Builders of packaging, woodworking and printing machines need an industrial AC servo motor that drives a pulley or coupling directly, without a gearbox. It is fed by our existing drive in the machine's cabinet, and has a terminal box so that they can connect ready-made cables on site. We sell through dealers, who must be able to replace the feedback unit without drawing the rotor.

The drive accepts resolver or encoder signals, watches a winding-temperature sensor, and can read the motor's data from a memory on an 8 V line.

We expect to sell 5,000 motors a year, at a works cost below €320. We machine, grind, wind, paint and assemble in house. Regular suppliers cast, forge, extrude, form sheet, mould plastics and rubber, heat-treat and build circuit boards.

| Item | Target or limit |
|---|---|
| Output | 7.2 N m at 3,000 rpm (2.3 kW); 43.4 N m peak |
| Drive | 400 V three-phase; up to 35 A rms for 0.4 s |
| Speed without damage | 5,000 rpm |
| Cogging | 0.15 N m at most |
| Surroundings | −20 to 40 °C, IP65 |
| Skin at rated output | 100 °C at most, on an aluminium plate of 305 × 305 × 12.7 mm |
| Machine face | 140 mm square flange, 110 j6 spigot up to 4 mm high, M10 screws on a 165 mm circle |
| Shaft end | 24 k6 × 50 mm, key 8 × 7 × 40, M8 centre thread |
| Side load | 1,000 N at the middle of the shaft end; 15,000 h bearing life at 3,000 rpm |
| Room, without cables | 355 mm behind the mounting face, 115 mm above the shaft axis, 155 mm wide |
| Mass | 15.5 kg at most |
| Cables | 12.2 mm power and 8.8 mm feedback; plugs up to 20 × 16 mm already fitted |

---

**What the brief loads**

Three cases size the motor:

- Heat, at 7.2 N m and 3,000 rpm.
- Current and keys, at 43.4 N m.
- Magnets, at 5,000 rpm.

The pulley adds 1,000 N, 25 mm ahead of the mounting face. Lengths below count back from that face.

**Choices that set the layout**

| Question | Chosen | Rejected, and why |
|---|---|---|
| Housing | Extruded body between two cast ends | One long casting: 1° of draft over the body's 191 mm adds 3.3 mm a side, to be machined away |
| Housing metal | Aluminium | Cast iron: the body, about 1.8 kg, would gain some 3 kg and break the mass limit |
| Winding | 12 coils, one on each tooth | Distributed coils: longer heads, whose copper makes no torque |
| Magnet retention | Glass tape, 0.25 mm | A 0.5 mm steel sleeve takes half the 1 mm gap and carries eddy currents |
| Cooling | The motor's own skin | A fan needs a supply and clean air |
| Feedback | Resolver | An optical encoder puts more electronics in the heat, and costs more |

Cost decides the housing: the extrusion needs little more than sawing, boring and a few holes. It also favours tooth coils, which a needle winder lays straight into the stack.

The body fills the flange's 140 mm square, leaving room for a 126 mm stator. Grooves in its corners keep 12 mm between each mounting hole's centre and the body, enough for an M10 cap screw's 16 mm head.

**Torque from 400 V**

The rotor has eight poles and is 78 mm across its magnets, in an 80 mm bore. The stack is 108 mm long. Each phase has four coils of 29 turns. With about 1.0 T in the gap:

2 × 116 × 0.866 × 1.0 T × 0.0395 m × 0.108 m × 105 rad/s = 90 V peak per phase

That is about 110 V rms between lines at 1,000 rpm, and 330 V at 3,000. The supply is used up near 3,600 rpm; 5,000 rpm is a mechanical limit only.

The torque constant is 1.5 × 90 / 105 = 1.29 N m per ampere of amplitude. Rated torque takes 4.0 A rms. Peak torque would take 24 A in unsaturated iron, so the drive's 35 A leaves room for saturation.

The stator's flux turns at 200 Hz, hence its 0.35 mm sheets. The rotor's flux is steady, so 0.5 mm serves there.

**Cogging**

Twelve slots and eight poles give 24 detents a turn, 15° apart. Four rotor packs, each turned 3.75° from the last, cancel them. One lamination with four keyways makes all four packs on one straight key.

**Magnets at 5,000 rpm**

Each magnet pulls outward with 0.019 kg × 0.036 m × (524 rad/s)² = 190 N. Over its 24 × 26.8 mm that is 0.295 MPa, and the tape alone would hold it at 0.295 × 39 / 0.25 = 46 MPa. The tape's edges lie in grooves of two end plates, under shrunk rings.

**Carrying 43.4 N m and 1,000 N**

| Place | Needed | Available |
|---|---|---|
| Shaft-end key | 43.4 / 0.012 = 3.6 kN | 38 MPa on 32 × 3 mm of flank: light for C45 |
| Core key, ignoring the shrink fit | 43.4 / 0.018 = 2.4 kN | 14 MPa on 95 × 1.8 mm |
| Body on flange | 43.4 N m | 18 kN × 0.15 × 0.065 m = 176 N m at −20 °C |
| Stator in body | 43.4 N m | About 700 N m at 100 °C, estimated |
| Front bearing | 1,000 × 240 / 190 = 1,263 N | 6206, 19.5 kN: about 20,000 h |
| Shaft at its end keyway | 43.4 N m / 1,570 mm³ = 28 MPa | C45 yields in shear near 200 MPa |
| Shaft at the front circlip groove | 1,000 × 42 / 2,300 = 18 MPa, about 55 with the notch | C45 endures about 250 MPa |

A 6205 of 14 kN would last only 7,600 h. A 6204 carries the 263 N at the rear.

The stator is shrunk 0.18 mm tight. At 100 °C the aluminium has outgrown about 0.115 of that, and the rest still holds and conducts heat.

The rear bearing is fixed. The front one slides against a 170 N wave washer, because the body outgrows the shaft by 0.2 mm when hot. An O-ring in each seat keeps the outer ring from turning.

**One set of bolts through the body**

Four M6 bolts run from the rear housing through the extrusion into the flange, so the body needs no end threads. At 8 N m each pulls 6.7 kN. From 20 to 100 °C the aluminium adds about 4.1 kN: 0.17 mm × 24 kN/mm. The resulting 10.8 kN is 540 MPa on the thread, too near class 8.8's proof stress of 580 MPa, hence class 10.9.

**Pieces, materials and processes at 5,000 a year**

| Pieces | Material | Process, and what it asks |
|---|---|---|
| Front flange, rear housing | Aluminium A356 | Gravity die-cast: draft, 1.2 mm stock on machined faces |
| Body | Aluminium 6063-T6 | Extruded and bored: constant section, a void in every lobe for even walls |
| Rear cover, box lid, entry plate, entry jaw | Aluminium A380 | Pressure die-cast: thin walls, draft |
| Stator laminations, 300 | M270-35A | Progressive die, bonding varnish |
| Rotor laminations, 216 | M400-50A | The same |
| End insulators | PPS-GF40 | Injection-moulded; one shape for both ends |
| Slot liners and wedges | PPS-GF40 | Extruded profiles, sawn |
| Shaft | Steel C45 | Turned, milled, hardened at the seal, ground |
| End plates | Aluminium 6061-T6 | Turned from bar |
| Bandage rings | Stainless 304 | Turned from tube |
| Resolver spacer and clamps | Stainless 303 | Turned from bar |
| Tie bolts | 23MnB4 | Headed, rolled, hardened |
| Grommets; lid gasket | NBR | Compression-moulded; die-cut |
| Two boards | FR4 | Etched and assembled, with parts rated for 105 °C |
| Rating plate | PET | Die-cut foil |

Bearings, magnets, tape, wire, resolver, seal, O-rings, keys, circlips, connectors and small screws are bought. The lip seal is FKM: at 5,000 rpm its lip runs at 7.9 m/s on an already hot shaft.

**Leads and customer cables**

The phase leads pass a window in the rear bulkhead and click into a 45 A connector block, so peak current crosses no circuit board. Three thermistors lie in series, one to a phase, and their leads use the same window. The resolver's lead runs round the memory board's edge to a plug. A ten-core lead joins that board to the connector board under the lid. The drive's 8 V becomes 5 V on the memory board; reading it is to be tried with the drive. The earth lead has its own screw on a bare spot face. The resolver is brushless, so no wire crosses to the rotor.

Fitted plugs rule out ordinary cable glands. The feedback cable goes through the lid first, and the power cable's plug then needs 8.8 + 20 = 28.8 mm of width. The window and the neck behind it, about 30 × 17 mm at their narrowest, leave 29.4 mm between corners and draft. With 1 mm less and rounder corners, only a plug 19 mm wide would pass. The lid's walls beside the window are 1.5 mm at their thinnest. A split grommet then closes round the cables, and a plate with a jaw grips their jackets.

**Assembly, and what the dealer can reach**

1. Wind and impregnate the stator, and drop it into the body at 160 °C.
2. Fit the rear housing with its bearing, and draw the leads through while the bore is empty.
3. Lower the rotor in from the front, guided at both ends, since the magnets pull toward the teeth.
4. Fit the flange, tie bolts, shaft seal and key.
5. Fit the resolver, set its zero and clamp it.
6. Fit boards and plugs, then cover, lid and cable entry.

For service, the cover and memory board come off, and the resolver draws off the shaft's tail. The rotor stays in.

**Verdicts**

| Target | Verdict |
|---|---|
| 7.2 N m, 2.3 kW | To be tested; estimated loss 185 W, winding 58 K above the air |
| 43.4 N m peak | Mechanical path met: body joint good for 176 N m, keys at 38 MPa or less; saturation to be tested |
| 400 V, 35 A | 330 V back-EMF at rated speed; full-load voltage to be tested |
| 5,000 rpm | To be tested; tape at 46 MPa, seal lip at 7.9 m/s |
| Cogging 0.15 N m | To be tested; scatter of real parts decides |
| −20 to 40 °C, IP65 | To be tested |
| Skin 100 °C | To be tested; estimate 90 °C on the plate |
| Machine face, shaft end | Met; spigot 110 j6, +0.013 and −0.009 mm, and 3.5 mm high; shaft 24 k6, +0.015 and +0.002 mm, 50 mm long |
| Bearing life 15,000 h | Fatigue life met, 20,000 h; grease life when hot not shown: to be worked out from the bearing maker's chart, which may call for another grease |
| Room | Met: 318.8 behind, 101.3 above, 140.2 wide |
| Mass 15.5 kg | Met: 14.0 kg |
| Cables and plugs | Grip: gaps of 11 and 8 mm squeeze the cables by a tenth; pull-out to be tested. Plugs pass at nominal size: beside the feedback cable the second has 29.4 − 8.8 = 20.6 mm; tolerances to be added up, and a 20 × 16 mm plug tried |
| Resolver exchange, rotor in place | Met: nut and clamps undo from the rear; the new zero must be set |
| €320 | Not costed, and to be priced before release; extrusion, machine-wound coils and shared laminations serve it |

These weak spots stay open:

- Without a metal plate behind the flange, the skin would rise an estimated 76 K, so the motor must be derated, to a torque still to be worked out.
- The hot tie bolts press their seats with 10.8 kN / 44 mm² = 245 MPa, and A356-T6 yields near 200. The heads need hardened 11 mm washers in wider seats, for 10.8 kN / 61 mm² = 177 MPa; preload after heat cycles then needs testing.
- The shaft end moves back about 0.2 mm relative to the flange as the motor warms; the manual must ask for a coupling that allows it.
- The cables enter through the lid and need slack when it is lifted, which the manual must also say.
- Air at the boards should stay below 85 °C, and the NBR seals have little heat in reserve: any that pass 100 °C in the heat test must become HNBR. Inside a skin at 90 °C the boards can't count on that, so their parts and connectors are rated for 105 °C, at some extra cost.

design.py (build123d, millimetres) builds the pieces and their assembly, and ends with product, the parts list, where each made piece names the folder of its shop programs. Its other words: bodies: what moves as one, the first standing still; joins: how the copies of a body hold; joints: a tree, each at 0 in the pose drawn; flexible: thin and springy; cables: drawn only; order: each copy with the way it comes from, and how far; show: about six seconds of the product at work; stands: false if it is held, hung or bolted down; mounted: what a wall, door or bench holds; in_place: wound, tied or threaded where it sits; yearly: how many are made in a year; spec: the ratings, loads, sizes and flows of such a product; drives: what moves each axis; tolerances: datums, sizes and fits that matter, by piece. Part 1 of 3:

FILE: design.py
"""Permanent-magnet AC servo motor, 140 flange, 7.2 N m at 3,000 rpm, with resolver and terminal box.

The shaft points along +x, and the flange face is x = 0. Round pieces are built along their own Z, which lies along the shaft, with Y up.
"""

from math import cos, hypot, radians, sin, tan

from build123d import *


# ---- Fits and casting
STOCK, POURED_STOCK = 0.6, 1.2  # left on machined faces of pressure and of gravity die castings
SLIP = 0.04  # off a spigot's diameter
LEAD = 0.5  # lead-in chamfers
DRAFT, CORE_DRAFT, RIB_DRAFT = 1.5, 2, 3
COARSE = {3: 0.5, 4: 0.7, 5: 0.8, 6: 1, 8: 1.25}  # ISO 261 pitches
CORE_D = {3: 2.5, 4: 3.3, 5: 4.2, 6: 5, 8: 6.8}  # tap drills
CLEAR_D = {3: 3.4, 4: 4.5, 6: 6.6}
POINT = 140  # drill point
TOOTHED_BORE, TOOTHED_T = 4.3, 0.5  # toothed washer for M4
CORD, GROOVE_W, GROOVE_DEPTH, GROOVE_AT = 2, 2.8, 1.5, 2  # O-rings, squeezed by a quarter
CREEP_CORD, CREEP_W, CREEP_DEPTH = 1.5, 2, 1.25  # an O-ring in each bearing seat keeps the outer ring from turning when hot

FRAME = 140
AXIS_Z = FRAME / 2
FLANGE_T, FLANGE_R = 13, 11
LAND_T, LAND_PROUD, LAND_BLEND = 2, 0.4, 2
MOUNT_CIRCLE, MOUNT_D = 165, 11
SPIGOT_D, SPIGOT_BORE, SPIGOT_H = 110, 100, 3.5
HUB_D, HUB_BACK = 60, 2
RECESS_DEPTH, WEB_T = 8, 4
RIBS, RIB_W = 8, 3
DIMPLE_CIRCLE, DIMPLE_D, DIMPLE_ANGLES = 67, 3, (60, 200)
SEAL_D, SEAL_W, SEAL_FLOOR = 52, 7, 10  # DIN 3760 lip seal 30 x 52 x 7
LIP_D, SPRING_FLOOR, SPRING_H = 48, 14, 3
FRONT_HUB_D, FRONT_HUB_END, INNER_RIB_H = 72, 35, 9
REGISTER_L, REGISTER_WALL = 8, 4.5

# ---- Body: half of one corner, as (across, up) from the axis
BODY_FRONT, BODY_REAR = -(FLANGE_T + LAND_T), -206
BODY_L = BODY_FRONT - BODY_REAR
FLAT_W = 52
STEP_FOOT, LOBE_ROOT, LOBE_TIP, GROOVE_FOOT = (FLAT_W / 2, 65.5), (33, 62.5), (44.5, 62), (47.5, 52)
TIE_AT, TIE_VOID = (56, 39), 6.6
TIE_D, TIE_HEAD_D, TIE_HEAD_H, TIE_KEY, TIE_KEY_DEPTH = 6, 10, 6, 5, 3.3  # ISO 4762 head
TIE_L, TIE_THREAD, TIE_SHANK_D = 206, 18, 5.35
TIES = [(i * TIE_AT[0], j * TIE_AT[1]) for i in (1, -1) for j in (1, -1)]
VOIDS = TIES + [(y, x) for x, y in TIES]  # a void in every lobe keeps the walls even
TIE_TAP, TIE_DRILL, TIE_POINT = 11.7, 13.4, 180  # flat-bottomed, to keep the mounting face shut
SPOT_X, SPOT_UP, SPOT_FLOOR, SPOT_D = -177, 57, 44.8, 10  # spot face in the upper near groove
FRONT_BORE, REAR_BORE, EXTRUDED_BORE = 124, 127, 122.5

# ---- Rear housing
PLATE_T, PLATE_GROOVE_FOOT = 7, (46.5, 51)
TIE_SEAT_D, TIE_SEAT_DEPTH = 10.5, 2
CONE_D, CONE_END = 132, 16
BARREL_D, BARREL_L, BARREL_DRAFT = 105, 94.5, 0.55
COVER_BORE, COVER_BORE_L, BARREL_CORE_DRAFT = 98, 6.5, 1.1
PRY_AT, PRY_D, PRY_DEPTH = (24, -49.5), 8, 1.5  # two notches underneath, to lever the cover off
PRY_NOTCHES = [(i * PRY_AT[0], PRY_AT[1]) for i in (1, -1)]
LUG_AT, LUG_R, LUG_BLEND = (32.5, 45), 4, 3
LUGS = [(i * LUG_AT[0], j * LUG_AT[1]) for i in (1, -1) for j in (1, -1)]
PEDESTAL_L, PEDESTAL_R = 91.5, 3
BULKHEAD_T, BULKHEAD_D = 4, 92
REAR_HUB_D, REAR_HUB_FRONT, SHOULDER_D, RELIEF_D = 57, 3, 41, 47
RESOLVER_HUB_D, RESOLVER_SEAT, RESOLVER_HUB_END = 61, 26, 42
BOSS_D, CLAMP_ANGLES, SPACER_ANGLES = 7.5, (60, 180, 300), (0, 120, 240)  # on the resolver hub's rim
WINDOW_W, WINDOW_LOW, WINDOW_HIGH = 25, 35, 57  # for the stator's leads
POCKET_W, POCKET_L, BAY_W, POCKET_FLOOR, BOARD_UP = 45, 62, 32, 38, 61
SHORT_TAP, SHORT_DRILL, LONG_TAP, LONG_DRILL = 8, 10.5, 11, 13.5

# ---- Rear cover
COVER_X = BODY_REAR - BARREL_L
COVER_RIM, COVER_H, COVER_WALL, COVER_LUG_T = 4, 10.5, 2.5, 3.5
COVER_CONE_D, COVER_FACE_D, COVER_FIELD_D, COVER_FIELD_DEPTH = 98, 92, 87, 0.5
COVER_BOSS_D, COVER_BOSS_H, COVER_PIP_D = 20, 1, 3
GUSSETS, GUSSET_W = 24, 2
COVER_SEAT_D, COVER_SEAT = 8, COVER_LUG_T - 0.2  # spot faces keep the screw heads off the rim
COVER_SPIGOT_L, COVER_SPIGOT_BORE = 6, 90.5

# ---- Terminal box; the lid's sizes count from the middle of its underside
BOX_X, BOX_L, BOX_W = -257.5, 80, FLAT_W
LID_Z = AXIS_Z + FRAME / 2
LID_BASE_H, LID_H, LID_WALL, LID_EDGE_R = 11.3, 31.3, 2.6, 3
GASKET_T, GASKET_GAP, GASKET_LIP, GASKET_PLAY = 1.5, 1.2, 1.2, 0.2  # glued into its recess, and squeezed by a fifth
LID_RIM, LID_LAND_R, RECESS_R = 1, 3, 2.5  # rim and screw lands seat on the pedestal
LID_SCREW_AT = (36, 21.5)
LID_SCREW_L, LID_SCREW_THREAD, LID_SCREW_NECK, LID_SCREW_HEAD = 20, 8, 2.8, (7, 2.8)
KEEPER_L = 3  # the thread at the top of each hole, which keeps its screw in the lid
LID_SCREWS = [(i * LID_SCREW_AT[0], j * LID_SCREW_AT[1]) for i in (1, -1) for j in (1, -1)]
HOOD_PLAN = [(36, 12.5, 4.5), (29, 24.6, 4.5), (-31.5, 24.6, 4.5), (-32, 17.6, 2), (-41.5, 17.6, 4), (-49, 28, 5), (-60, 28)]
ROOM_PLAN = [(33.4, 12.2, 3), (26.6, 22.4, 3), (-28, 22.4, 3), (-30, 15.5, 2), (-36, 15.5, 3)]
MOUTH_X, MOUTH_T, MOUTH_LOW, MOUTH_UP = -50.5, 5, 4, 17
MOUTH_W, MOUTH_H, MOUTH_R = 31, 18, 2.2  # passes a plug of 20 x 16 beside the feedback cable
ENTRY_W, ENTRY_H, ENTRY_T, ENTRY_R, ENTRY_EDGE_R, ENTRY_STEP = 51, 27, 6.8, 4, 1, 0.2
ENTRY_SCREW_AT = 21.5
ENTRIES = [(8, 13), (-9.5, 10)]  # across and width: for the power cable of 12.2, and the feedback cable of 8.8
JAW_W, JAW_TOP, JAW_PLAY = 29, -4, 0.15
JAW_H = ENTRY_H / 2 + JAW_TOP
JAW_SCREW_AT, WEB_SPOT_D = -1.5, 10  # from below into the web between the cables
BITE_H, BITE_W, BITE_FOOT = 1, 0.8, 2.4  # with the jaw drawn home, these ribs squeeze each cable by a tenth
GLAND_W, GLAND_H, GLAND_R, GLAND_DEPTH, GLAND_TAPER = 34, 21, 5, 6, 8  # the lid's seat, into which the entry screws wedge the grommet
GROMMET_TIGHT, GROMMET_BORES, GROMMET_SKIN = 0.25, (11.2, 7.8), 0.8  # the bores are 1 under their cables
LABEL_L, LABEL_W, LABEL_R, LABEL_T, LABEL_X = 70, 36, 2, 0.2, -110

# ---- Stator: 12 tooth coils of 29 turns, four to a phase, in star; 111 V at 1,000 rpm
STACK_L, STACK_FRONT = 108, -56
STATOR_SHEET_T, VARNISH_T = 0.35, 0.01  # thin sheets, since their flux turns at 200 Hz; bonding varnish lies between them
STATOR_PITCH = STATOR_SHEET_T + VARNISH_T
STATOR_COUNT = round(STACK_L / STATOR_PITCH)
STACK_REAR, STACK_MID = STACK_FRONT - STACK_L, STACK_FRONT - STACK_L / 2
STATOR_D, STATOR_BORE = 126, 80
STATOR_SHRINK = 0.18  # at 100 C the aluminium body has outgrown 0.115 of it; the rest holds 700 N m and carries the heat
NOTCH_W, NOTCH_FLOOR, NOTCH_ANGLE = 3.7, 61, 60  # behind a tooth; clocks the stack in its fixtures, and takes the stator screw
DOG_SCREW_D, DOG_SCREW_L, DOG_D, DOG_L = 5, 8, 3.5, 2.5  # ISO 4028, under the rating plate
SLOTS, TOOTH_W, SLOT_TOP, SLOT_FLOOR, SLOT_MOUTH, SLOT_R = 12, 10, 42, 55.5, 3, 1.2
HALF_PITCH = 180 / SLOTS
LINER_T, LINER_R, LINER_L, LINER_PLAY = 0.5, 0.8, STACK_L + 6, 0.1
LINER_LIP_TO, LINER_LIP_R = 2, 0.3  # the liner's lips turn in under the tooth tips, and lap the wedge by 3.3
WEDGE_W, WEDGE_T, WEDGE_R, WEDGE_L = 10.6, 1, 0.3, STACK_L + 16
WEDGE_AT, WEDGE_WEB_T, WEDGE_WEB_H = SLOT_TOP + LINER_PLAY + LINER_T, 2, 12.2  # its web parts the two phases of a slot
COIL_IN, COIL_OUT, COIL_GAP = 43.6, 53.3, SLOT_MOUTH  # the gap is the winding needle's lane; beside it, wire of 1.12 lies in four layers
FORMER_D, FORMER_BORE, FORMER_T, FORMER_BAR_H, FORMER_EDGE_R, FORMER_H, FORMER_WALL = 122, 113.2, 2, 4.5, 1.5, 13, 2.2
THERMISTOR_D, THERMISTOR_L, LINK_R = 3, 8, 56  # one on the first coil of each phase, in series
STAR_D, STAR_L, STAR_TOOTH = 5, 12, 0
PHASES = [(2, 52), (3, 45), (4, 48.5)]  # each phase's first tooth, and the radius at which its jumpers run
WIRE_END, JUMPER_X = 9, STACK_REAR - 20  # a coil's ends stand that many degrees to each side of its tooth
JUMPER_D, PHASE_LEAD_D, SENSOR_LEAD_D, RESOLVER_LEAD_D, SIGNAL_LEAD_D = 1.8, 2.6, 1, 3, 3.5
SENSOR_LEADS_AT, BEND_R = (9, 41), 8  # across and up in the window
PHASE_WAYS = [(49, 28), (45, 25), (45, 25)]  # each phase lead's height in the window, and where it rises in the terminal box

# ---- Rotor: 8 poles, air gap 1 to the magnets
POLES, PACKS = 8, 4  # each pack of laminations carries one ring of magnets, north and south in turn
SHEET_T = 0.5  # the rotor's flux is steady
SHEETS = round(STACK_L / SHEET_T)
PACK_SHEETS, PACK_L = SHEETS // PACKS, STACK_L / PACKS
DETENTS = 24  # a turn, with 12 slots and 8 poles
SKEW = 360 / DETENTS / PACKS  # from pack to pack, so that their cogging cancels
MARK_D, MARK_AT = 2, 24  # tells the first keyway from the others
ROTOR_D, CORE_FLATS, CORE_RIB_H = 78, 69, 0.8
MAGNET_W, MAGNET_PLAY = 24, 0.1
MAGNET_L = PACK_L - 2 * MAGNET_PLAY
LIGHTENING_D, LIGHTENING_CIRCLE = 10, 54
TAPE_T = 0.25
END_PLATE_T, END_PLATE_EDGE, END_PLATE_BORE = 8, 3, 35.96  # 0.08 tight, and still 0.03 at 130 C
RIM_D, RIM_BORE, RIM_FROM, RIM_TO = 76.4, 71, 4.5, 13
TAPE_TO, RING_SEAT_FROM = 8.5, 9.2  # the tape ends in a groove of the rim; the ring is shrunk on the land behind it
RING_D, RING_FROM, RING_LIP, RING_EDGE, RING_SHRINK = 78.8, 5, 1, 0.3, 0.08
RING_BORE = 77
RING_SEAT_D = RING_BORE + RING_SHRINK

# ---- Shaft: end 24 k6 x 50 to DIN 748, key DIN 6885-1, centre hole DIN 332 D M8
END_D, END_L = 24, 50
KEY, KEYWAY_DEPTH, KEY_TIGHT, KEY_PLAY = (40, 8, 7), 4, 0.03, 0.2  # length, width and height; keyway P9
CORE_KEY, CORE_KEYWAY_DEPTH, CORE_KEY_PLAY, CORE_KEY_CLEAR = (100, 5, 5), 3, 0.1, 0.3  # clocks the four packs
CENTRE_TAP, CENTRE_DRILL, CENTRE_D, TAIL_CENTRE_D = 19, 25, 12, 4
FRONT_BEARING, REAR_BEARING = (30, 62, 16), (20, 47, 14)  # 6206 and 6204: bore, outside, width
FRONT_BEARING_X = -(SPRING_FLOOR + SPRING_H + FRONT_BEARING[2])  # its rear face
REAR_BEARING_X = BODY_REAR - CONE_END  # its rear face
FRONT_BEARING_MID, REAR_BEARING_MID = FRONT_BEARING_X + FRONT_BEARING[2] / 2, REAR_BEARING_X + REAR_BEARING[2] / 2
BALL_D = 9.5  # the balls are drawn as one ring
SEAT_TIGHT, FLOAT_PLAY = 0.01, 0.04  # k5 and k6 on the shaft; F6 in the flange, where the outer ring still slides at -20 C
FRONT_CLIP, REAR_CLIP, BORE_CLIP = (28.6, 1.5), (19, 1.2), (49.5, 1.75)  # DIN 471 and 472: groove diameter, thickness
CLIP_PLAY = 0.1
END_SEAT_D, FRONT_SEAT_D, REAR_SEAT_D = (d + SEAT_TIGHT for d in (END_D, FRONT_BEARING[0], REAR_BEARING[0]))
TRACK_D = FRONT_BEARING[0] - SLIP  # under the lip seal
FRONT_GROOVE = (FRONT_BEARING_X + FRONT_BEARING[2], FRONT_BEARING_X + FRONT_BEARING[2] + FRONT_CLIP[1] + CLIP_PLAY)
REAR_GROOVE = (REAR_BEARING_X - REAR_CLIP[1] - CLIP_PLAY, REAR_BEARING_X)
UNDERCUT_L, UNDERCUT_DEPTH = 2.5, 0.3  # DIN 509 E, with the tool's own radius
CORE_SEAT_D, CORE_TIGHT, CORE_LEAD_D, CORE_LEAD_X = 36, 0.04, 35.4, STACK_FRONT + END_PLATE_T + 3
CORE_KEY_UP = CORE_SEAT_D / 2 - CORE_KEYWAY_DEPTH
COLLAR_X, COLLAR_D, COLLAR_L, NECK_D = STACK_REAR - END_PLATE_T, 40, 5, 26
TAIL_D, TAIL_PITCH, TAIL_FROM, TAIL_TO, TAIL_RELIEF_D, TAIL_GROOVE = 12, 1, -226, -267, 10.4, (-258.5, -256)

# ---- Resolver, size 21, and boards
RESOLVER_X = BODY_REAR - RESOLVER_SEAT
RESOLVER_D, RESOLVER_L, RESOLVER_RIM_L, RESOLVER_BACK_D, RESOLVER_ROTOR_D, RESOLVER_GAP = 52.4, 26, 18, 47, 32, 0.4
SPACER_D, SPACER_BORE, SPACER_L = 19, 12.2, TAIL_FROM - RESOLVER_X
CLAMP_D, CLAMP_T, CLAMP_FOOT_D, CLAMP_FOOT_H = 12, 2, 7, 1.8
POST_L, BLOCK_POST_L, POST_FLATS, POST_STUD, POST_TAP = 25, 10, 5.5, 6, 6.5
PCB_T, PCB_HOLE = 1.6, 3.2
MEMORY_D, MEMORY_X = 74, BODY_REAR - RESOLVER_HUB_END - POST_L
RESOLVER_SOCKET_UP, SIGNAL_SOCKET_UP = -20, 10
BOARD_REAR, BOARD_FRONT, BOARD_W = -30, 16, 42
BOARD_SCREWS, BLOCK_POSTS = ([(x, j * y) for j in (1, -1)] for x, y in ((-25, 17), (10, 13)))
BOARD_HOLES = BOARD_SCREWS + BLOCK_POSTS
EARTH_AT, EARTH_BOSS_D, EARTH_SPOT_D, EARTH_UP = (24.5, -16.5), 8, 10, BOARD_UP - 0.8  # spot-faced, and masked from the paint
LUG_T, LUG_D, LUG_REACH, LUG_BARREL_D, LUG_H = 0.8, 8, 7.5, 4, 9
# The power socket is a block of four Powerpole housings on two posts; the drive's plug comes from the rear
POLE_W, POLE_L, POLE_LAP, BLOCK_BACK, WING_W, WING_T = 7.9, 24.6, 8, 16.6, 8, 5
BLOCK_UP = BOARD_UP + PCB_T + BLOCK_POST_L
POWER_POLES = [(i * POLE_W / 2, j * POLE_W) for i, j in ((1, 1.5), (1, 0.5), (-1, 0.5), (-1, 1.5))]  # U, V, W and earth: across and up
# Sockets as (length, depth, height), and their places on the connector board
MONITOR_SOCKET, MONITOR_AT = (9, 7.2, 9.2), (-14, 15)
FEEDBACK_SOCKET, FEEDBACK_AT = (19.2, 7.4, 9.9), (-10, -14)
SENSOR_SOCKET, SENSOR_AT = (5.9, 4.5, 6), (-3, 15)
SIGNAL_SOCKET, SIGNAL_AT = (21.9, 4.5, 6), (-25, 0)
RESOLVER_SOCKET = (13.9, 4.5, 6)
FEEDBACK_LINES = ["R1", "R2", "S1", "S3", "S2", "S4", "GND", "SCL_IN", "SDA_IN", "VIN"]  # excitation, cosine, sine, memory
SOCKET_WALL, SOCKET_FLOOR, PLUG_TIGHT, PLUG_GRIP = 0.6, 1.5, 0.04, 2

LOW = (Align.CENTER, Align.CENTER, Align.MIN)
HIGH = (Align.CENTER, Align.CENTER, Align.MAX)


# ---- Sketches and tools that several pieces share
def lean(depth, angle):
    """How far a drafted wall moves over that depth."""
    return depth * tan(radians(angle))


def polar(r, angle):
    return r * cos(radians(angle)), r * sin(radians(angle))


def from_axis(point):
    return hypot(point.X, point.Y)


def turned(x, y, angle):
    return x * cos(radians(angle)) - y * sin(radians(angle)), x * sin(radians(angle)) + y * cos(radians(angle))


def outline(corners, plane=Plane.XY):
    """A sketch through corners (x, y) or (x, y, radius)."""
    with BuildSketch(plane) as sketch:
        Polygon(*[c[:2] for c in corners], align=None)
        for radius in sorted({c[2] for c in corners if len(c) > 2}):
            round_ones = [Vector(*c[:2]) for c in corners if c[2:] == (radius,)]
            fillet([v for v in sketch.vertices() if any((Vector(v) - corner).length < 0.001 for corner in round_ones)], radius)
    return sketch.sketch


def section(corners):
    """A half section (radius, z) to revolve about Z."""
    return outline(corners, Plane.XZ)


def both_sides(half):
    """Corners above the X axis, and their mirror images below it."""
    return half + [(c[0], -c[1], *c[2:]) for c in reversed(half)]


def body_corners(flat=FRAME / 2, proud=0.0, groove_foot=GROOVE_FOOT):
    """The body's outline: four flats, and in each corner two lobes with the groove for a mounting screw between them."""
    half = [(FLAT_W / 2 + proud, flat, 0.8), (STEP_FOOT[0] + proud, STEP_FOOT[1] + proud, 0.8), (LOBE_ROOT[0], LOBE_ROOT[1] + proud, 8),
            (LOBE_TIP[0] + proud, LOBE_TIP[1] + proud, 2.5), (groove_foot[0] + proud, groove_foot[1] + proud / 2, 4)]
    corner = half + [(y, x, r) for x, y, r in reversed(half)]
    return [(*turned(x, y, -90 * k), r) for k in range(4) for x, y, r in corner]


def tapped_hole(d, thread, depth, point=POINT):
    """A blind tapped hole from z = 0 downward, with its drill's point."""
    r = CORE_D[d] / 2
    with BuildPart() as hole:
        revolve(section([(0, 0), (d / 2, 0), (d / 2, -thread), (r, -thread), (r, -depth), (0, -depth - lean(r, 90 - point / 2))]), Axis.Z)
    return hole.part


def register_corners(bore, face, way, length=REGISTER_L):
    """The outside of a spigot with its O-ring groove and lead-in, from its root at z = face toward way (1 or -1)."""
    r, root = (bore - SLIP) / 2, bore / 2 - GROOVE_DEPTH
    steps = [(r, 0), (r, GROOVE_AT), (root, GROOVE_AT), (root, GROOVE_AT + GROOVE_W), (r, GROOVE_AT + GROOVE_W), (r, length - LEAD), (r - LEAD, length)]
    return [(x, face + way * z) for x, z in steps]


def creep_groove(seat, middle):
    """Corners of the O-ring's groove in a bearing seat of that radius, toward -z."""
    front, rear = middle + CREEP_W / 2, middle - CREEP_W / 2
    return [(seat, front), (seat + CREEP_DEPTH, front), (seat + CREEP_DEPTH, rear), (seat, rear)]


# ---- Housing
def front_flange_casting():
    hub_face, web, land = -HUB_BACK + POURED_STOCK, -RECESS_DEPTH - WEB_T, BODY_FRONT - POURED_STOCK
    register_end, hub_end = BODY_FRONT - REGISTER_L - POURED_STOCK, -FRONT_HUB_END - POURED_STOCK
    register, inside, seat = FRONT_BORE / 2 + POURED_STOCK, FRONT_BORE / 2 - REGISTER_WALL, FRONT_BEARING[1] / 2 - POURED_STOCK
    with BuildPart() as flange:
        with BuildSketch(Plane.XY.offset(POURED_STOCK)):
            RectangleRounded(FRAME, FRAME, FLANGE_R)
        extrude(amount=-FLANGE_T - POURED_STOCK, taper=DRAFT)
        # The land has the body's outline, and blends into the plate round the lobes
        loft([outline(body_corners(FRAME / 2 - 0.5 - lean(z, DRAFT), LAND_PROUD + LAND_BLEND * share), Plane.XY.offset(-FLANGE_T - z))
              for z, share in ((0, 1), (LAND_T / 4, 0.5), (LAND_T / 2, 0.22), (LAND_T, 0), (LAND_T + POURED_STOCK, -0.08))])
        Cylinder(inside + 2, 3 * FRONT_HUB_END, mode=Mode.SUBTRACT)
        # Spigot, recessed web, seal hub, bearing hub and register
        revolve(section([
            (LIP_D / 2 - POURED_STOCK, POURED_STOCK - SEAL_FLOOR), (SEAL_D / 2 - POURED_STOCK - lean(SEAL_FLOOR - HUB_BACK, 3.5), POURED_STOCK - SEAL_FLOOR),
            (SEAL_D / 2 - POURED_STOCK, hub_face),
            (HUB_D / 2, hub_face), (HUB_D / 2 + lean(RECESS_DEPTH - HUB_BACK, 4), -RECESS_DEPTH, 1),
            (SPIGOT_BORE / 2 - lean(RECESS_DEPTH + SPIGOT_H, RIB_DRAFT), -RECESS_DEPTH, 1.5), (SPIGOT_BORE / 2, SPIGOT_H + POURED_STOCK),
            (SPIGOT_D / 2 + POURED_STOCK, SPIGOT_H + POURED_STOCK), (SPIGOT_D / 2 + POURED_STOCK + lean(SPIGOT_H, RIB_DRAFT), POURED_STOCK),
            (register + lean(REGISTER_L, DRAFT), POURED_STOCK), (register + lean(REGISTER_L, DRAFT), land), (register, register_end),
            (inside, register_end), (inside - lean(web - register_end, RIB_DRAFT), web, 1.5),
            (FRONT_HUB_D / 2 + lean(web - hub_end, DRAFT), web, 1.5), (FRONT_HUB_D / 2, hub_end),
            (seat, hub_end), (seat - lean(FRONT_HUB_END - SPRING_FLOOR, 2.1), -SPRING_FLOOR - POURED_STOCK),
            (LIP_D / 2 - POURED_STOCK + 0.2, -SPRING_FLOOR - POURED_STOCK)]), Axis.Z)
        # Ribs in the recess
        with BuildSketch(Plane.XY.offset(-RECESS_DEPTH)):
            with PolarLocations((HUB_D + SPIGOT_BORE) / 4, RIBS):
                Rectangle((SPIGOT_BORE - HUB_D) / 2 + 3, RIB_W + 2 * lean(RECESS_DEPTH - HUB_BACK, 4))
        extrude(amount=RECESS_DEPTH - HUB_BACK - 0.3, taper=4)
        # Ribs inside
        with BuildSketch(Plane.XY.offset(web)):
            with PolarLocations((FRONT_HUB_D / 2 + inside) / 2, RIBS):
                Rectangle(inside - FRONT_HUB_D / 2 + 3, RIB_W + 2 * lean(INNER_RIB_H, RIB_DRAFT))
        extrude(amount=-INNER_RIB_H, taper=RIB_DRAFT)
        with Locations(*[(*polar(DIMPLE_CIRCLE / 2, a), -RECESS_DEPTH) for a in DIMPLE_ANGLES]):
            Cone(DIMPLE_D / 2 - 0.2, DIMPLE_D / 2, WEB_T / 2, align=HIGH, mode=Mode.SUBTRACT)
    return flange.part


def make_front_flange():
    r, seal, seat = SPIGOT_D / 2, SEAL_D / 2, (FRONT_BEARING[1] + FLOAT_PLAY) / 2
    register_end, behind = BODY_FRONT - REGISTER_L, -FRONT_HUB_END - 5
    with BuildPart() as flange:
        add(front_flange_casting())
        # Mounting face and spigot
        revolve(section([(FRAME, 0), (r, 0), (r, SPIGOT_H - LEAD), (r - LEAD, SPIGOT_H), (r - 8, SPIGOT_H), (r - 8, 9), (FRAME, 9)]), Axis.Z, mode=Mode.SUBTRACT)
        # Hub face, seal bore, lip and bearing bore
        revolve(section([(0, 0), (HUB_D / 2 + 1, 0), (HUB_D / 2 + 1, -HUB_BACK), (seal + LEAD, -HUB_BACK),
                         (seal, -HUB_BACK - 2 * LEAD), (seal, -SEAL_FLOOR), (LIP_D / 2, -SEAL_FLOOR),
                         (LIP_D / 2, -SPRING_FLOOR), (seat, -SPRING_FLOOR), *creep_groove(seat, FRONT_BEARING_MID),
                         (seat, 2 * LEAD - FRONT_HUB_END), (seat + LEAD, -FRONT_HUB_END),
                         (FRONT_HUB_D / 2 + 1, -FRONT_HUB_END), (FRONT_HUB_D / 2 + 1, behind), (0, behind)]), Axis.Z, mode=Mode.SUBTRACT)
        # Land and register
        revolve(section([(FRAME, BODY_FRONT), *register_corners(FRONT_BORE, BODY_FRONT, -1), (r, register_end), (r, behind), (FRAME, behind)]),
                Axis.Z, mode=Mode.SUBTRACT)
        with PolarLocations(MOUNT_CIRCLE / 2, 4, 45):
            Hole(MOUNT_D / 2)
        with Locations(*[Location((x, y, BODY_FRONT), (180, 0, 0)) for x, y in TIES]):
            add(tapped_hole(TIE_D, TIE_TAP, TIE_DRILL, TIE_POINT), mode=Mode.SUBTRACT)
    return flange.part


def make_body():
    """z = 0 is the front end."""
    shoulder, register = STACK_FRONT - BODY_FRONT, REGISTER_L + 2 - BODY_L
    with BuildPart() as body:
        extrude(outline(body_corners()), amount=-BODY_L)
        with Locations(*VOIDS):
            Hole(TIE_VOID / 2)
        # Front register, stator seat with its shoulder, rear register
        revolve(section([(0, 0), (FRONT_BORE / 2 + LEAD, 0), (FRONT_BORE / 2, -3 * LEAD), (FRONT_BORE / 2, shoulder), (STATOR_D / 2, shoulder),
                         (STATOR_D / 2, register + 3 * LEAD), (REAR_BORE / 2, register), (REAR_BORE / 2, 3 * LEAD - BODY_L),
                         (REAR_BORE / 2 + LEAD, -BODY_L), (0, -BODY_L)]), Axis.Z, mode=Mode.SUBTRACT)
        with BuildSketch(Plane((-SPOT_FLOOR, SPOT_UP, SPOT_X - BODY_FRONT), z_dir=(-1, 0, 0))):
            Circle(SPOT_D / 2)
        extrude(amount=SPOT_D, mode=Mode.SUBTRACT)
        # Thread of the stator screw
        with Locations(Plane((FRAME / 2, 0, STACK_MID - BODY_FRONT), z_dir=(1, 0, 0))):
            Hole(DOG_SCREW_D / 2, FRAME / 2 - NOTCH_FLOOR)
    return body.part


def on_pedestal(up):
    """A level plane in the rear housing, that far above the axis, with the terminal box's x and y."""
    return Plane((0, up, BOX_X - BODY_REAR), x_dir=(0, 0, 1), z_dir=(0, 1, 0))


def pocket_plan(inset=0.0):
    """The pedestal's opening, with a bay between the lid screws at each end."""
    bay = [(x - inset, y - inset, r) for x, y, r in ((LID_SCREW_AT[0], BAY_W / 2, 2), (POCKET_L / 2, BAY_W / 2, 2.5), (POCKET_L / 2, POCKET_W / 2, 2))]
    return both_sides(bay + [(-x, y, r) for x, y, r in reversed(bay)])


def pedestal_pocket():
    """The room under the lid: open to the barrel, with bosses for the connector board and the earth screw."""
    top, drop = FRAME / 2 + POURED_STOCK, BOARD_UP - POCKET_FLOOR
    side, end = POCKET_W / 2 - 0.8, POCKET_L / 2 - 0.8
    well = both_sides([(end, side, 2), (-end, side, 2), (-end, BAY_W / 2 - 3, 1.5), (0.8 - LID_SCREW_AT[0], BAY_W / 2 - 3, 2)])
    with BuildPart() as pocket:
        extrude(outline(pocket_plan(), on_pedestal(top)), amount=BOARD_UP - top, taper=RIB_DRAFT)
        with BuildSketch(on_pedestal(BOARD_UP)):
            add(outline(well))
            for (x, y), d in [(at, BOSS_D) for at in BOARD_SCREWS] + [(EARTH_AT, EARTH_BOSS_D)]:
                with Locations((x * 1.2, y * 1.3)):
                    RectangleRounded(abs(x) * 0.4 + d, abs(y) * 0.6 + d, d / 2 - 0.5, mode=Mode.SUBTRACT)
            for x, y in BLOCK_POSTS:
                with Locations((x, y * 1.5)):
                    RectangleRounded(BOSS_D, abs(y) + BOSS_D, BOSS_D / 2 - 0.5, mode=Mode.SUBTRACT)
        extrude(amount=-drop, taper=CORE_DRAFT)
    return pocket.part


def lead_window():
    """The way of the stator's leads through cone and bulkhead."""
    with BuildPart() as window:
        with BuildSketch(Plane.XY.offset(-PLATE_T + 2)):
            with Locations((0, (WINDOW_LOW + WINDOW_HIGH) / 2)):
                RectangleRounded(WINDOW_W, WINDOW_HIGH - WINDOW_LOW, 5)
        extrude(amount=-CONE_END - 2, taper=2.5)
    return window.part


def rear_housing_casting():
    """z = 0 is the face that meets the body."""
    end, bulkhead, hub_end = -BARREL_L - POURED_STOCK, -CONE_END - BULKHEAD_T, -RESOLVER_HUB_END - POURED_STOCK
    grow = lean(BARREL_L - PLATE_T, BARREL_DRAFT)
    register, inside, mouth = REAR_BORE / 2 + POURED_STOCK, REAR_BORE / 2 - REGISTER_WALL, COVER_BORE / 2 - POURED_STOCK
    seat, resolver = REAR_BEARING[1] / 2 - POURED_STOCK, RESOLVER_D / 2 - POURED_STOCK
    with BuildPart() as housing:
        extrude(outline(body_corners(groove_foot=PLATE_GROOVE_FOOT), Plane.XY.offset(POURED_STOCK)), amount=-PLATE_T - POURED_STOCK, taper=CORE_DRAFT)
        # Register, cone and barrel
        revolve(section([(0, REGISTER_L + POURED_STOCK), (register, REGISTER_L + POURED_STOCK),
                         (register + lean(REGISTER_L, DRAFT), POURED_STOCK), (CONE_D / 2, POURED_STOCK), (CONE_D / 2, -PLATE_T),
                         (BARREL_D / 2 + lean(BARREL_L - CONE_END, BARREL_DRAFT), -CONE_END, 4), (BARREL_D / 2, end), (0, end)]), Axis.Z)
        # The four ribs for the cover screws are the corners of one block
        with BuildSketch(Plane.XY.offset(-PLATE_T)):
            RectangleRounded(2 * (LUG_AT[0] + LUG_R + grow), 2 * (LUG_AT[1] + LUG_R + grow), LUG_R + grow)
        extrude(amount=end + PLATE_T, taper=BARREL_DRAFT)
        along = housing.edges().filter_by(lambda e: e.length > BARREL_L / 2 and -BARREL_L < e.center().Z < -CONE_END and abs(e.center().Y) > 1)
        fillet(along.filter_by(lambda e: abs(from_axis(e.center()) - BARREL_D / 2) < 1), LUG_BLEND)
        # Pedestal
        half = BOX_W / 2 + grow / 2
        extrude(outline([(half, POURED_STOCK), (half - grow, -PEDESTAL_L, PEDESTAL_R), (grow - half, -PEDESTAL_L, PEDESTAL_R), (-half, POURED_STOCK)],
                        Plane.XZ.offset(-POCKET_FLOOR)),
                amount=POCKET_FLOOR - FRAME / 2 - POURED_STOCK)
        # Front room with the bearing hub, and the barrel's room with the resolver hub
        revolve(section([(0, REGISTER_L + 2), (inside, REGISTER_L + 2), (inside - lean(REGISTER_L + PLATE_T, 2.5), 1 - PLATE_T, 2), (BULKHEAD_D / 2, -CONE_END, 2),
                         (REAR_HUB_D / 2 + lean(CONE_END + REAR_HUB_FRONT, DRAFT), -CONE_END, 1.5),
                         (REAR_HUB_D / 2, REAR_HUB_FRONT + POURED_STOCK), (seat, REAR_HUB_FRONT + POURED_STOCK),
                         (seat - lean(CONE_END + REAR_HUB_FRONT, 2.2), POURED_STOCK - CONE_END),
                         (SHOULDER_D / 2 - POURED_STOCK + 0.2, POURED_STOCK - CONE_END), (SHOULDER_D / 2 - POURED_STOCK, bulkhead),
                         (RELIEF_D / 2 - lean(RESOLVER_SEAT + bulkhead, 4), bulkhead, 1), (RELIEF_D / 2, -RESOLVER_SEAT - POURED_STOCK),
                         (resolver - lean(RESOLVER_HUB_END - RESOLVER_SEAT, 2.4), -RESOLVER_SEAT - POURED_STOCK), (resolver, hub_end),
                         (RESOLVER_HUB_D / 2, hub_end), (RESOLVER_HUB_D / 2 + lean(bulkhead - hub_end, DRAFT), bulkhead, 1.5),
                         (mouth - lean(bulkhead - end, BARREL_CORE_DRAFT), bulkhead, 2), (mouth, end), (0, end)]), Axis.Z, mode=Mode.SUBTRACT)
        with Locations((0, 0, bulkhead + 1)):
            with PolarLocations(RESOLVER_HUB_D / 2, len(CLAMP_ANGLES + SPACER_ANGLES)):
                Cone(BOSS_D / 2, BOSS_D / 2 + lean(bulkhead - hub_end, DRAFT), bulkhead + 1 - hub_end, align=HIGH)
        add(lead_window(), mode=Mode.SUBTRACT)
        add(pedestal_pocket(), mode=Mode.SUBTRACT)
    return housing.part


def make_rear_housing():
    seat, resolver, mouth = REAR_BEARING[1] / 2, (RESOLVER_D + SLIP) / 2, COVER_BORE / 2
    clip = REAR_BEARING[2] - CONE_END
    with BuildPart() as housing:
        add(rear_housing_casting())
        # Face and register
        revolve(section([(FRAME, 0), *register_corners(REAR_BORE, 0, 1), (REAR_HUB_D, REGISTER_L), (REAR_HUB_D, 15), (FRAME, 15)]), Axis.Z, mode=Mode.SUBTRACT)
        # Bearing seat with its grooves for circlip and O-ring, and resolver seat
        revolve(section([(0, 6), (REAR_HUB_D / 2 + 1, 6), (REAR_HUB_D / 2 + 1, REAR_HUB_FRONT), (seat + LEAD, REAR_HUB_FRONT), (seat, REAR_HUB_FRONT - 2 * LEAD),
                         (seat, clip + BORE_CLIP[1] + CLIP_PLAY), (BORE_CLIP[0] / 2, clip + BORE_CLIP[1] + CLIP_PLAY), (BORE_CLIP[0] / 2, clip), (seat, clip),
                         *creep_groove(seat, REAR_BEARING_MID - BODY_REAR),
                         (seat, -CONE_END), (SHOULDER_D / 2, -CONE_END), (SHOULDER_D / 2, -RESOLVER_SEAT), (resolver, -RESOLVER_SEAT),
                         (resolver, LEAD - RESOLVER_HUB_END), (resolver + LEAD, -RESOLVER_HUB_END), (RESOLVER_HUB_D / 2 + BOSS_D, -RESOLVER_HUB_END),
                         (RESOLVER_HUB_D / 2 + BOSS_D, -RESOLVER_HUB_END - 2), (0, -RESOLVER_HUB_END - 2)]), Axis.Z, mode=Mode.SUBTRACT)
        # Seat of the cover
        revolve(section([(0, COVER_BORE_L - BARREL_L), (mouth, COVER_BORE_L - BARREL_L), (mouth, 2 * LEAD - BARREL_L), (mouth + LEAD, -BARREL_L), (FRAME, -BARREL_L),
                         (FRAME, -BARREL_L - 2), (0, -BARREL_L - 2)]), Axis.Z, mode=Mode.SUBTRACT)
        with Locations((0, FRAME / 2, 0)):
            Box(FRAME, 2, 3 * BARREL_L, align=(Align.CENTER, Align.MIN, Align.CENTER), mode=Mode.SUBTRACT)
        with Locations(*[Location((x, y, TIE_SEAT_DEPTH - PLATE_T), (180, 0, 0)) for x, y in TIES]):
            CounterBoreHole(CLEAR_D[TIE_D] / 2, TIE_SEAT_D / 2, 0, PLATE_T)
        with Locations(*[Location((x, y, -BARREL_L), (180, 0, 0)) for x, y in LUGS]):
            add(tapped_hole(4, LONG_TAP, LONG_DRILL), mode=Mode.SUBTRACT)
        with Locations(*[(x, y, -BARREL_L) for x, y in PRY_NOTCHES]):
            Cylinder(PRY_D / 2, PRY_DEPTH, align=LOW, mode=Mode.SUBTRACT)
        with Locations(*[Location((*polar(RESOLVER_HUB_D / 2, a), -RESOLVER_HUB_END), (180, 0, 0)) for a in CLAMP_ANGLES + SPACER_ANGLES]):
            add(tapped_hole(3, SHORT_TAP, SHORT_DRILL), mode=Mode.SUBTRACT)
        with Locations(on_pedestal(FRAME / 2)), Locations(*LID_SCREWS):
            add(tapped_hole(4, LONG_TAP, LONG_DRILL), mode=Mode.SUBTRACT)
        with Locations(on_pedestal(BOARD_UP)), Locations(*BOARD_HOLES):
            add(tapped_hole(3, SHORT_TAP, SHORT_DRILL), mode=Mode.SUBTRACT)
        with Locations(on_pedestal(EARTH_UP)), Locations(EARTH_AT):
            Cylinder(EARTH_SPOT_D / 2, FRAME / 2 - EARTH_UP, align=LOW, mode=Mode.SUBTRACT)
            add(tapped_hole(4, LONG_TAP, LONG_DRILL), mode=Mode.SUBTRACT)
    return housing.part


def rear_cover_casting():
    """z = 0 is the face that meets the barrel."""
    field, rim, spigot = COVER_FIELD_DEPTH - COVER_H, BARREL_D / 2 - lean(COVER_RIM, RIB_DRAFT), COVER_BORE / 2 + STOCK
    boss = field - COVER_BOSS_H
    with BuildPart() as cover:
        with BuildSketch(Plane.XY.offset(STOCK)) as lugs:
            RectangleRounded(2 * (LUG_AT[0] + LUG_R), 2 * (LUG_AT[1] + LUG_R), LUG_R)
            Circle(BARREL_D / 2 - 0.1)
            fillet(lugs.vertices().filter_by(lambda v: from_axis(v) < BARREL_D / 2 and abs(v.Y) > 1), LUG_BLEND)
        extrude(amount=-COVER_LUG_T - STOCK, taper=RIB_DRAFT)
        Cylinder(COVER_BORE / 2 - 1, 2 * COVER_H, mode=Mode.SUBTRACT)
        revolve(section([(0, boss + 0.6), (COVER_PIP_D / 2, boss), (COVER_BOSS_D / 2, boss), (COVER_BOSS_D / 2 + 0.3, field),
                         (COVER_FIELD_D / 2 - 0.3, field), (COVER_FIELD_D / 2, -COVER_H),
                         (COVER_FACE_D / 2, -COVER_H, 1), (COVER_CONE_D / 2, -COVER_RIM), (rim, -COVER_RIM, 0.5), (BARREL_D / 2, STOCK),
                         (spigot + lean(COVER_SPIGOT_L, CORE_DRAFT), STOCK), (spigot, COVER_SPIGOT_L + STOCK), (COVER_SPIGOT_BORE / 2, COVER_SPIGOT_L + STOCK),
                         (COVER_SPIGOT_BORE / 2 - lean(COVER_SPIGOT_L + COVER_H, 2.5), field + COVER_WALL, 2), (0, field + COVER_WALL)]), Axis.Z)
        with BuildPart(mode=Mode.PRIVATE) as gusset:
            extrude(section([(COVER_FACE_D / 2 - 0.5, 1 - COVER_RIM), (COVER_FACE_D / 2 - 0.5, 0.8 - COVER_H), (COVER_FACE_D / 2 + 1, 0.8 - COVER_H),
                             (rim - 0.6, -COVER_RIM), (rim - 0.6, 1 - COVER_RIM)]), amount=GUSSET_W / 2, both=True)
        with PolarLocations(0, GUSSETS):
            add(gusset.part)
    return cover.part


def make_rear_cover():
    with BuildPart() as cover:
        add(rear_cover_casting())
        revolve(section([(FRAME, 0), *register_corners(COVER_BORE, 0, 1, COVER_SPIGOT_L), (0, COVER_SPIGOT_L), (0, 9), (FRAME, 9)]), Axis.Z, mode=Mode.SUBTRACT)
        with Locations(*[Location((x, y, -COVER_SEAT), (180, 0, 0)) for x, y in LUGS]):
            CounterBoreHole(CLEAR_D[4] / 2, COVER_SEAT_D / 2, 0, COVER_RIM)
    return cover.part


# ---- Terminal box
def gland_size(grow):
    """Width, height and corner radius of the grommet's seat, that much larger all round."""
    return GLAND_W + 2 * grow, GLAND_H + 2 * grow, GLAND_R + grow


def lid_mouth():
    """The grommet's tapered seat, and behind it the window for the cables."""
    with BuildPart() as mouth:
        with BuildSketch(Plane.YZ.offset(MOUTH_X - STOCK)):
            with Locations((0, MOUTH_UP)):
                RectangleRounded(*gland_size(lean(STOCK, GLAND_TAPER)))
        extrude(amount=GLAND_DEPTH + STOCK, taper=GLAND_TAPER)
        with BuildSketch(Plane.YZ.offset(MOUTH_X + GLAND_DEPTH)):
            with Locations((0, MOUTH_UP)):
                RectangleRounded(MOUTH_W, MOUTH_H, MOUTH_R)
        extrude(amount=-MOUTH_X - GLAND_DEPTH - LID_SCREW_AT[0] + 4, taper=RIB_DRAFT)
    return mouth.part


def lid_room():
    with BuildPart() as room:
        extrude(outline(both_sides(ROOM_PLAN), Plane.XY.offset(-STOCK)), amount=LID_H + STOCK - LID_WALL, taper=CORE_DRAFT)
        fillet(room.edges().group_by(Axis.Z)[-1], 1)
    return room.part


def lid_pins():
    """The screw holes are cored, and drilled to size."""
    r, deep = CLEAR_D[4] / 2 - STOCK / 4, LID_BASE_H + STOCK
    with BuildPart() as pins:
        with Locations(*[(x, y, -STOCK) for x, y in LID_SCREWS]):
            Cone(r, r - lean(deep, RIB_DRAFT), deep, align=LOW)
    return pins.part


def box_lid_casting():
    def side(z):
        return BOX_W / 2 - lean(z + STOCK, 1)

    face, front = MOUTH_X - STOCK, MOUTH_X + MOUTH_T
    with BuildPart() as lid:
        # Hood, narrowed at the four screws
        extrude(outline(both_sides(HOOD_PLAN)), amount=LID_H, taper=CORE_DRAFT)
        fillet(lid.edges().group_by(Axis.Z)[-1].filter_by(lambda e: e.center().X > HOOD_PLAN[-1][0] + 3), LID_EDGE_R)
        split(bisect_by=Plane.YZ.offset(front - 1.2))
        with Locations((-BOX_L / 2 + 1, 0, 0)):
            Box(BOX_L, 2 * BOX_W, 2 * LID_BASE_H - 2, align=(Align.MAX, Align.CENTER, Align.CENTER), mode=Mode.SUBTRACT)
        with BuildSketch(Plane.XY.offset(-STOCK)):
            RectangleRounded(BOX_L, BOX_W, 1.5)
        extrude(amount=LID_BASE_H + STOCK, taper=1)
        # The mouth's flange on its overhanging chin
        with BuildPart():
            extrude(outline([(side(MOUTH_LOW), MOUTH_LOW, 2), (side(LID_H), LID_H, ENTRY_R), (-side(LID_H), LID_H, ENTRY_R), (-side(MOUTH_LOW), MOUTH_LOW, 2)],
                            Plane.YZ.offset(face)), amount=-face - BOX_L / 2 + 2)
            extrude(outline([(front + 0.5, LID_BASE_H, 0.8), (front - 0.2, LID_H + 1), (0, LID_H + 1), (0, LID_BASE_H)], Plane.XZ),
                    amount=BOX_W, both=True, mode=Mode.SUBTRACT)
        add(lid_room(), mode=Mode.SUBTRACT)
        add(lid_mouth(), mode=Mode.SUBTRACT)
        add(lid_pins(), mode=Mode.SUBTRACT)
    return lid.part


def recess_plan(inset=0.0):
    """The gasket's room in the lid's underside: inside the rim, and inside the land round each screw."""
    land, corner = LID_LAND_R + inset, RECESS_R - inset
    x, y = LID_SCREW_AT[0] - land, LID_SCREW_AT[1] - land
    end = [(BOX_L / 2 - LID_RIM - inset, y, corner), (x, y, land), (x, BOX_W / 2 - LID_RIM - inset, corner)]
    return both_sides(end + [(-x, y, r) for x, y, r in reversed(end)])


def make_box_lid():
    with BuildPart() as lid:
        add(box_lid_casting())
        split(bisect_by=Plane.XY)
        split(bisect_by=Plane.YZ.offset(MOUTH_X))
        # The gasket's recess
        extrude(outline(recess_plan()), amount=GASKET_GAP, dir=(0, 0, 1), mode=Mode.SUBTRACT)
        with Locations(*[Location((x, y, 0), (180, 0, 0)) for x, y in LID_SCREWS]):
            CounterBoreHole(4 / 2, CLEAR_D[4] / 2, LID_BASE_H - KEEPER_L, LID_BASE_H + 1)
        with BuildSketch(Plane.YZ.offset(MOUTH_X)):
            with Locations((ENTRY_SCREW_AT, MOUTH_UP), (-ENTRY_SCREW_AT, MOUTH_UP)):
                Circle(4 / 2)
        extrude(amount=LONG_TAP, mode=Mode.SUBTRACT)
    return lid.part


def make_lid_gasket():
    with BuildPart() as gasket:
        with BuildSketch():
            add(outline(recess_plan(GASKET_PLAY)))
            add(outline(pocket_plan(GASKET_LIP)), mode=Mode.SUBTRACT)
        extrude(amount=GASKET_T)
    return gasket.part


def bite(length, plane):
    """A rib across a cable: along the plane's normal, standing on its x axis."""
    with BuildPart() as rib:
        extrude(outline([(BITE_FOOT / 2, -0.2), (BITE_W / 2, BITE_H, 0.3), (-BITE_W / 2, BITE_H, 0.3), (-BITE_FOOT / 2, -0.2)], plane), amount=length / 2, both=True)
    return rib.part


def entry_plate_casting():
    """z = 0 lies on the lid. All draft runs from the parting line half way through; both slots are open downward, to lay the cables in."""
    half, parting = ENTRY_T / 2, Plane.XY.offset(-ENTRY_T / 2)
    with BuildPart() as plate:
        for way, step in ((1, 0), (-1, ENTRY_STEP)):
            with BuildSketch(parting):
                RectangleRounded(ENTRY_W - 2 * step, ENTRY_H - 2 * step, ENTRY_R - step)
            extrude(amount=way * half, taper=DRAFT)
        fillet(plate.edges().group_by(Axis.Z)[0], ENTRY_EDGE_R)
        with BuildPart(mode=Mode.PRIVATE) as openings:
            for across, d in ENTRIES:
                with BuildSketch():
                    with Locations((across, -ENTRY_H / 2)):
                        SlotCenterToCenter(ENTRY_H, d, rotation=90)
                extrude(amount=-half, taper=RIB_DRAFT)
            with BuildSketch():
                with Locations((0, JAW_TOP - STOCK / 2)):
                    Rectangle(JAW_W, ENTRY_H, align=(Align.CENTER, Align.MAX))
            extrude(amount=-half, taper=RIB_DRAFT)
            with Locations((ENTRY_SCREW_AT, 0), (-ENTRY_SCREW_AT, 0)):
                Cone(CLEAR_D[4] / 2, CLEAR_D[4] / 2 + lean(half, RIB_DRAFT), half, align=HIGH)
            mirror(about=parting)
        add(openings.part, mode=Mode.SUBTRACT)
        for across, d in ENTRIES:
            add(bite(d, Plane((across, d / 2, -half), x_dir=(0, 0, 1), z_dir=(1, 0, 0))))
    return plate.part


def make_entry_plate():
    with BuildPart() as plate:
        add(entry_plate_casting())
        # The foot of the web is the jaw's stop, and takes its screw
        with Locations(Plane((JAW_SCREW_AT, JAW_TOP, -ENTRY_T / 2), z_dir=(0, -1, 0))):
            Cylinder(WEB_SPOT_D / 2, STOCK, align=LOW, mode=Mode.SUBTRACT)
            add(tapped_hole(3, SHORT_TAP, SHORT_DRILL), mode=Mode.SUBTRACT)
    return plate.part

def jaw_blank():
    with BuildPart() as blank:
        with BuildSketch():
            RectangleRounded(JAW_W - 2 * (JAW_PLAY + lean(ENTRY_T / 2, RIB_DRAFT)), ENTRY_T, 0.5)
        extrude(amount=-JAW_H, taper=DRAFT)
    return blank.part


def make_entry_jaw():
    """z = 0 is its top, which bears on the feedback cable; the power cable lies in its hollow."""
    across, d = ENTRIES[0]
    with BuildPart() as jaw:
        add(jaw_blank())
        with Locations((across, 0, -JAW_TOP)):
            Cylinder(d / 2, 2 * ENTRY_T, rotation=(90, 0, 0), mode=Mode.SUBTRACT)
        add(bite(d * 0.7, Plane((across, 0, -JAW_TOP - d / 2), x_dir=(0, 1, 0), z_dir=(1, 0, 0))))
        with Locations((JAW_SCREW_AT, 0)):  # cored for its screw
            Cone(CLEAR_D[3] / 2, CLEAR_D[3] / 2 + lean(JAW_H, RIB_DRAFT), JAW_H, align=HIGH, mode=Mode.SUBTRACT)
    return jaw.part


def grommet_blank():
    with BuildPart() as wedge:
        with BuildSketch():
            RectangleRounded(*gland_size(GROMMET_TIGHT))
        extrude(amount=GLAND_DEPTH, taper=GLAND_TAPER)
    return wedge.part


def grommet_half(keep):
    """A wedge that is split through both bores, to go round cables that have their plugs on; z = 0 bears on the entry plate."""
    with BuildPart() as half:
        add(grommet_blank())
        # Each bore ends in a skin, which keeps the box shut until it is cut for the cable
        for (across, _), d in zip(ENTRIES, GROMMET_BORES):
            with Locations((across, 0)):
                Cylinder(d / 2, GLAND_DEPTH - GROMMET_SKIN, align=LOW, mode=Mode.SUBTRACT)
        split(bisect_by=Plane.ZX, keep=keep)
    return half.part


def make_upper_grommet():
    return grommet_half(Keep.TOP)


def make_lower_grommet():
    return grommet_half(Keep.BOTTOM)


def make_rating_plate():
    with BuildPart() as plate:
        with BuildSketch():
            RectangleRounded(LABEL_L, LABEL_W, LABEL_R)
        extrude(amount=LABEL_T)
    return plate.part


# ---- Stator
def slot_half(r, inset=0.0):
    """Half the slot's width at that distance from the axis, between teeth with parallel sides."""
    return lean(r, HALF_PITCH) - (TOOTH_W / 2 + inset) / cos(radians(HALF_PITCH))


def slot_corners():
    """One slot along +X, with its mouth running out into the bore."""
    return both_sides([(SLOT_FLOOR, slot_half(SLOT_FLOOR), SLOT_R), (SLOT_TOP, slot_half(SLOT_TOP), 0.3),
                       (SLOT_TOP, SLOT_MOUTH / 2, 0.3), (STATOR_BORE / 2 - 1.5, SLOT_MOUTH / 2)])


def notch_corners():
    """Runs out through the rim."""
    return [(*turned(*c[:2], NOTCH_ANGLE), *c[2:]) for c in both_sides([(STATOR_D / 2 + 1, NOTCH_W / 2), (NOTCH_FLOOR, NOTCH_W / 2, 0.3)])]


def make_stator_lamination():
    with BuildPart() as sheet:
        with BuildSketch():
            Circle((STATOR_D + STATOR_SHRINK) / 2)
            Circle(STATOR_BORE / 2, mode=Mode.SUBTRACT)
            with PolarLocations(0, SLOTS, HALF_PITCH):
                add(outline(slot_corners()), mode=Mode.SUBTRACT)
            add(outline(notch_corners()), mode=Mode.SUBTRACT)
        extrude(amount=STATOR_SHEET_T)
    return sheet.part


def insulator_pockets():
    """Core out the bar on each tooth from below."""
    with BuildPart() as pockets:
        with BuildSketch():
            with PolarLocations((COIL_IN + FORMER_BORE / 2) / 2, SLOTS):
                RectangleRounded(FORMER_BORE / 2 - COIL_IN - 1, TOOTH_W - 2 * FORMER_WALL, 1)
        extrude(amount=FORMER_BAR_H - FORMER_WALL, taper=DRAFT)
    return pockets.part


def make_end_insulator():
    """Covers the ends of the teeth, and keeps the coil heads off the rotor and the body."""
    inner, wall = STATOR_BORE / 2 + 0.8, FORMER_BORE / 2 + FORMER_WALL
    with BuildPart() as insulator:
        revolve(section([(FORMER_BORE / 2, 0), (FORMER_D / 2, 0), (FORMER_D / 2, FORMER_T), (wall, FORMER_T, 0.5),
                         (wall - lean(FORMER_H, DRAFT), FORMER_H), (FORMER_BORE / 2 + lean(FORMER_H, DRAFT), FORMER_H)]), Axis.Z)
        with BuildPart(mode=Mode.PRIVATE) as tooth:
            half = TOOTH_W / 2 - 0.05
            extrude(outline([(half, 0), (half - 0.05, FORMER_BAR_H, FORMER_EDGE_R), (0.05 - half, FORMER_BAR_H, FORMER_EDGE_R), (-half, 0)],
                            Plane.YZ.offset(COIL_IN - 1)), amount=FORMER_BORE / 2 + 2 - COIL_IN)
            with BuildSketch():
                with Locations((inner, 0)):
                    Rectangle(COIL_IN - inner, TOOTH_W, align=(Align.MIN, Align.CENTER))
            extrude(amount=FORMER_H, taper=DRAFT)
        with PolarLocations(0, SLOTS):
            add(tooth.part)
        add(insulator_pockets(), mode=Mode.SUBTRACT)
    return insulator.part


def liner_corners():
    """A U with its back on the slot's floor, and its lips turned in."""
    floor, top, inset = SLOT_FLOOR - LINER_PLAY, SLOT_TOP + LINER_PLAY, LINER_PLAY + LINER_T
    half = [(slot_half(floor, LINER_PLAY), 0, LINER_R + LINER_T), (slot_half(top, LINER_PLAY), floor - top, LINER_LIP_R + LINER_T), (LINER_LIP_TO, floor - top),
            (LINER_LIP_TO, floor - WEDGE_AT), (slot_half(WEDGE_AT, inset), floor - WEDGE_AT, LINER_LIP_R), (slot_half(floor - LINER_T, inset), LINER_T, LINER_R)]
    return half + [(-c[0], *c[1:]) for c in reversed(half)]


def make_slot_liner():
    """Along X, with its back on z = 0."""
    with BuildPart() as liner:
        extrude(outline(liner_corners(), Plane.YZ), amount=LINER_L / 2, both=True)
    return liner.part


def wedge_corners():
    """A T: the foot shuts the slot, and the web fills the needle's lane."""
    half = [(WEDGE_W / 2, 0), (WEDGE_W / 2, WEDGE_T), (WEDGE_WEB_T / 2, WEDGE_T), (WEDGE_WEB_T / 2, WEDGE_WEB_H)]
    return [(y, z, WEDGE_R) for y, z in half + [(-y, z) for y, z in reversed(half)]]


def make_slot_wedge():
    """Along X, with its foot on z = 0."""
    with BuildPart() as wedge:
        extrude(outline(wedge_corners(), Plane.YZ), amount=WEDGE_L / 2, both=True)
    return wedge.part


WINDOW_HALF = TOOTH_W / 2 + LINER_PLAY + LINER_T


def coil_build(r):
    """How thick the turns lie at that distance from the axis."""
    return lean(r, HALF_PITCH) - COIL_GAP / 2 / cos(radians(HALF_PITCH)) - WINDOW_HALF


def make_coil():
    """Round the tooth that lies along +X; the turns are drawn as one body."""
    long = STACK_L + 2 * FORMER_BAR_H
    with BuildPart() as coil:
        for r in (COIL_IN, COIL_OUT):
            with BuildSketch(Plane.YZ.offset(r)):
                RectangleRounded(2 * (WINDOW_HALF + coil_build(r)), long + 2 * coil_build(r), FORMER_EDGE_R + coil_build(r))
        loft(ruled=True)
        with BuildSketch(Plane.YZ.offset(COIL_IN)):
            RectangleRounded(2 * WINDOW_HALF, long, FORMER_EDGE_R)
        extrude(amount=COIL_OUT - COIL_IN, mode=Mode.SUBTRACT)
        # In the slots the turns fill the room down to the wedges
        for side in (1, -1):
            wide = WINDOW_HALF + coil_build(COIL_IN)
            foot = [turned(WEDGE_AT + WEDGE_T, -side * t, side * HALF_PITCH) for t in (WEDGE_W / 2, COIL_GAP / 2)]
            extrude(outline([*foot, (COIL_IN, side * wide), (COIL_IN, foot[0][1])]), amount=STACK_L / 2, both=True)
    return coil.part


def make_thermistor():
    """A bead in a flat sleeve, lying along Y on z = 0."""
    with BuildPart() as bead:
        Box(THERMISTOR_D + 1, THERMISTOR_L, THERMISTOR_D, align=LOW)
        fillet(bead.edges().filter_by(Axis.Y), 1)
    return bead.part
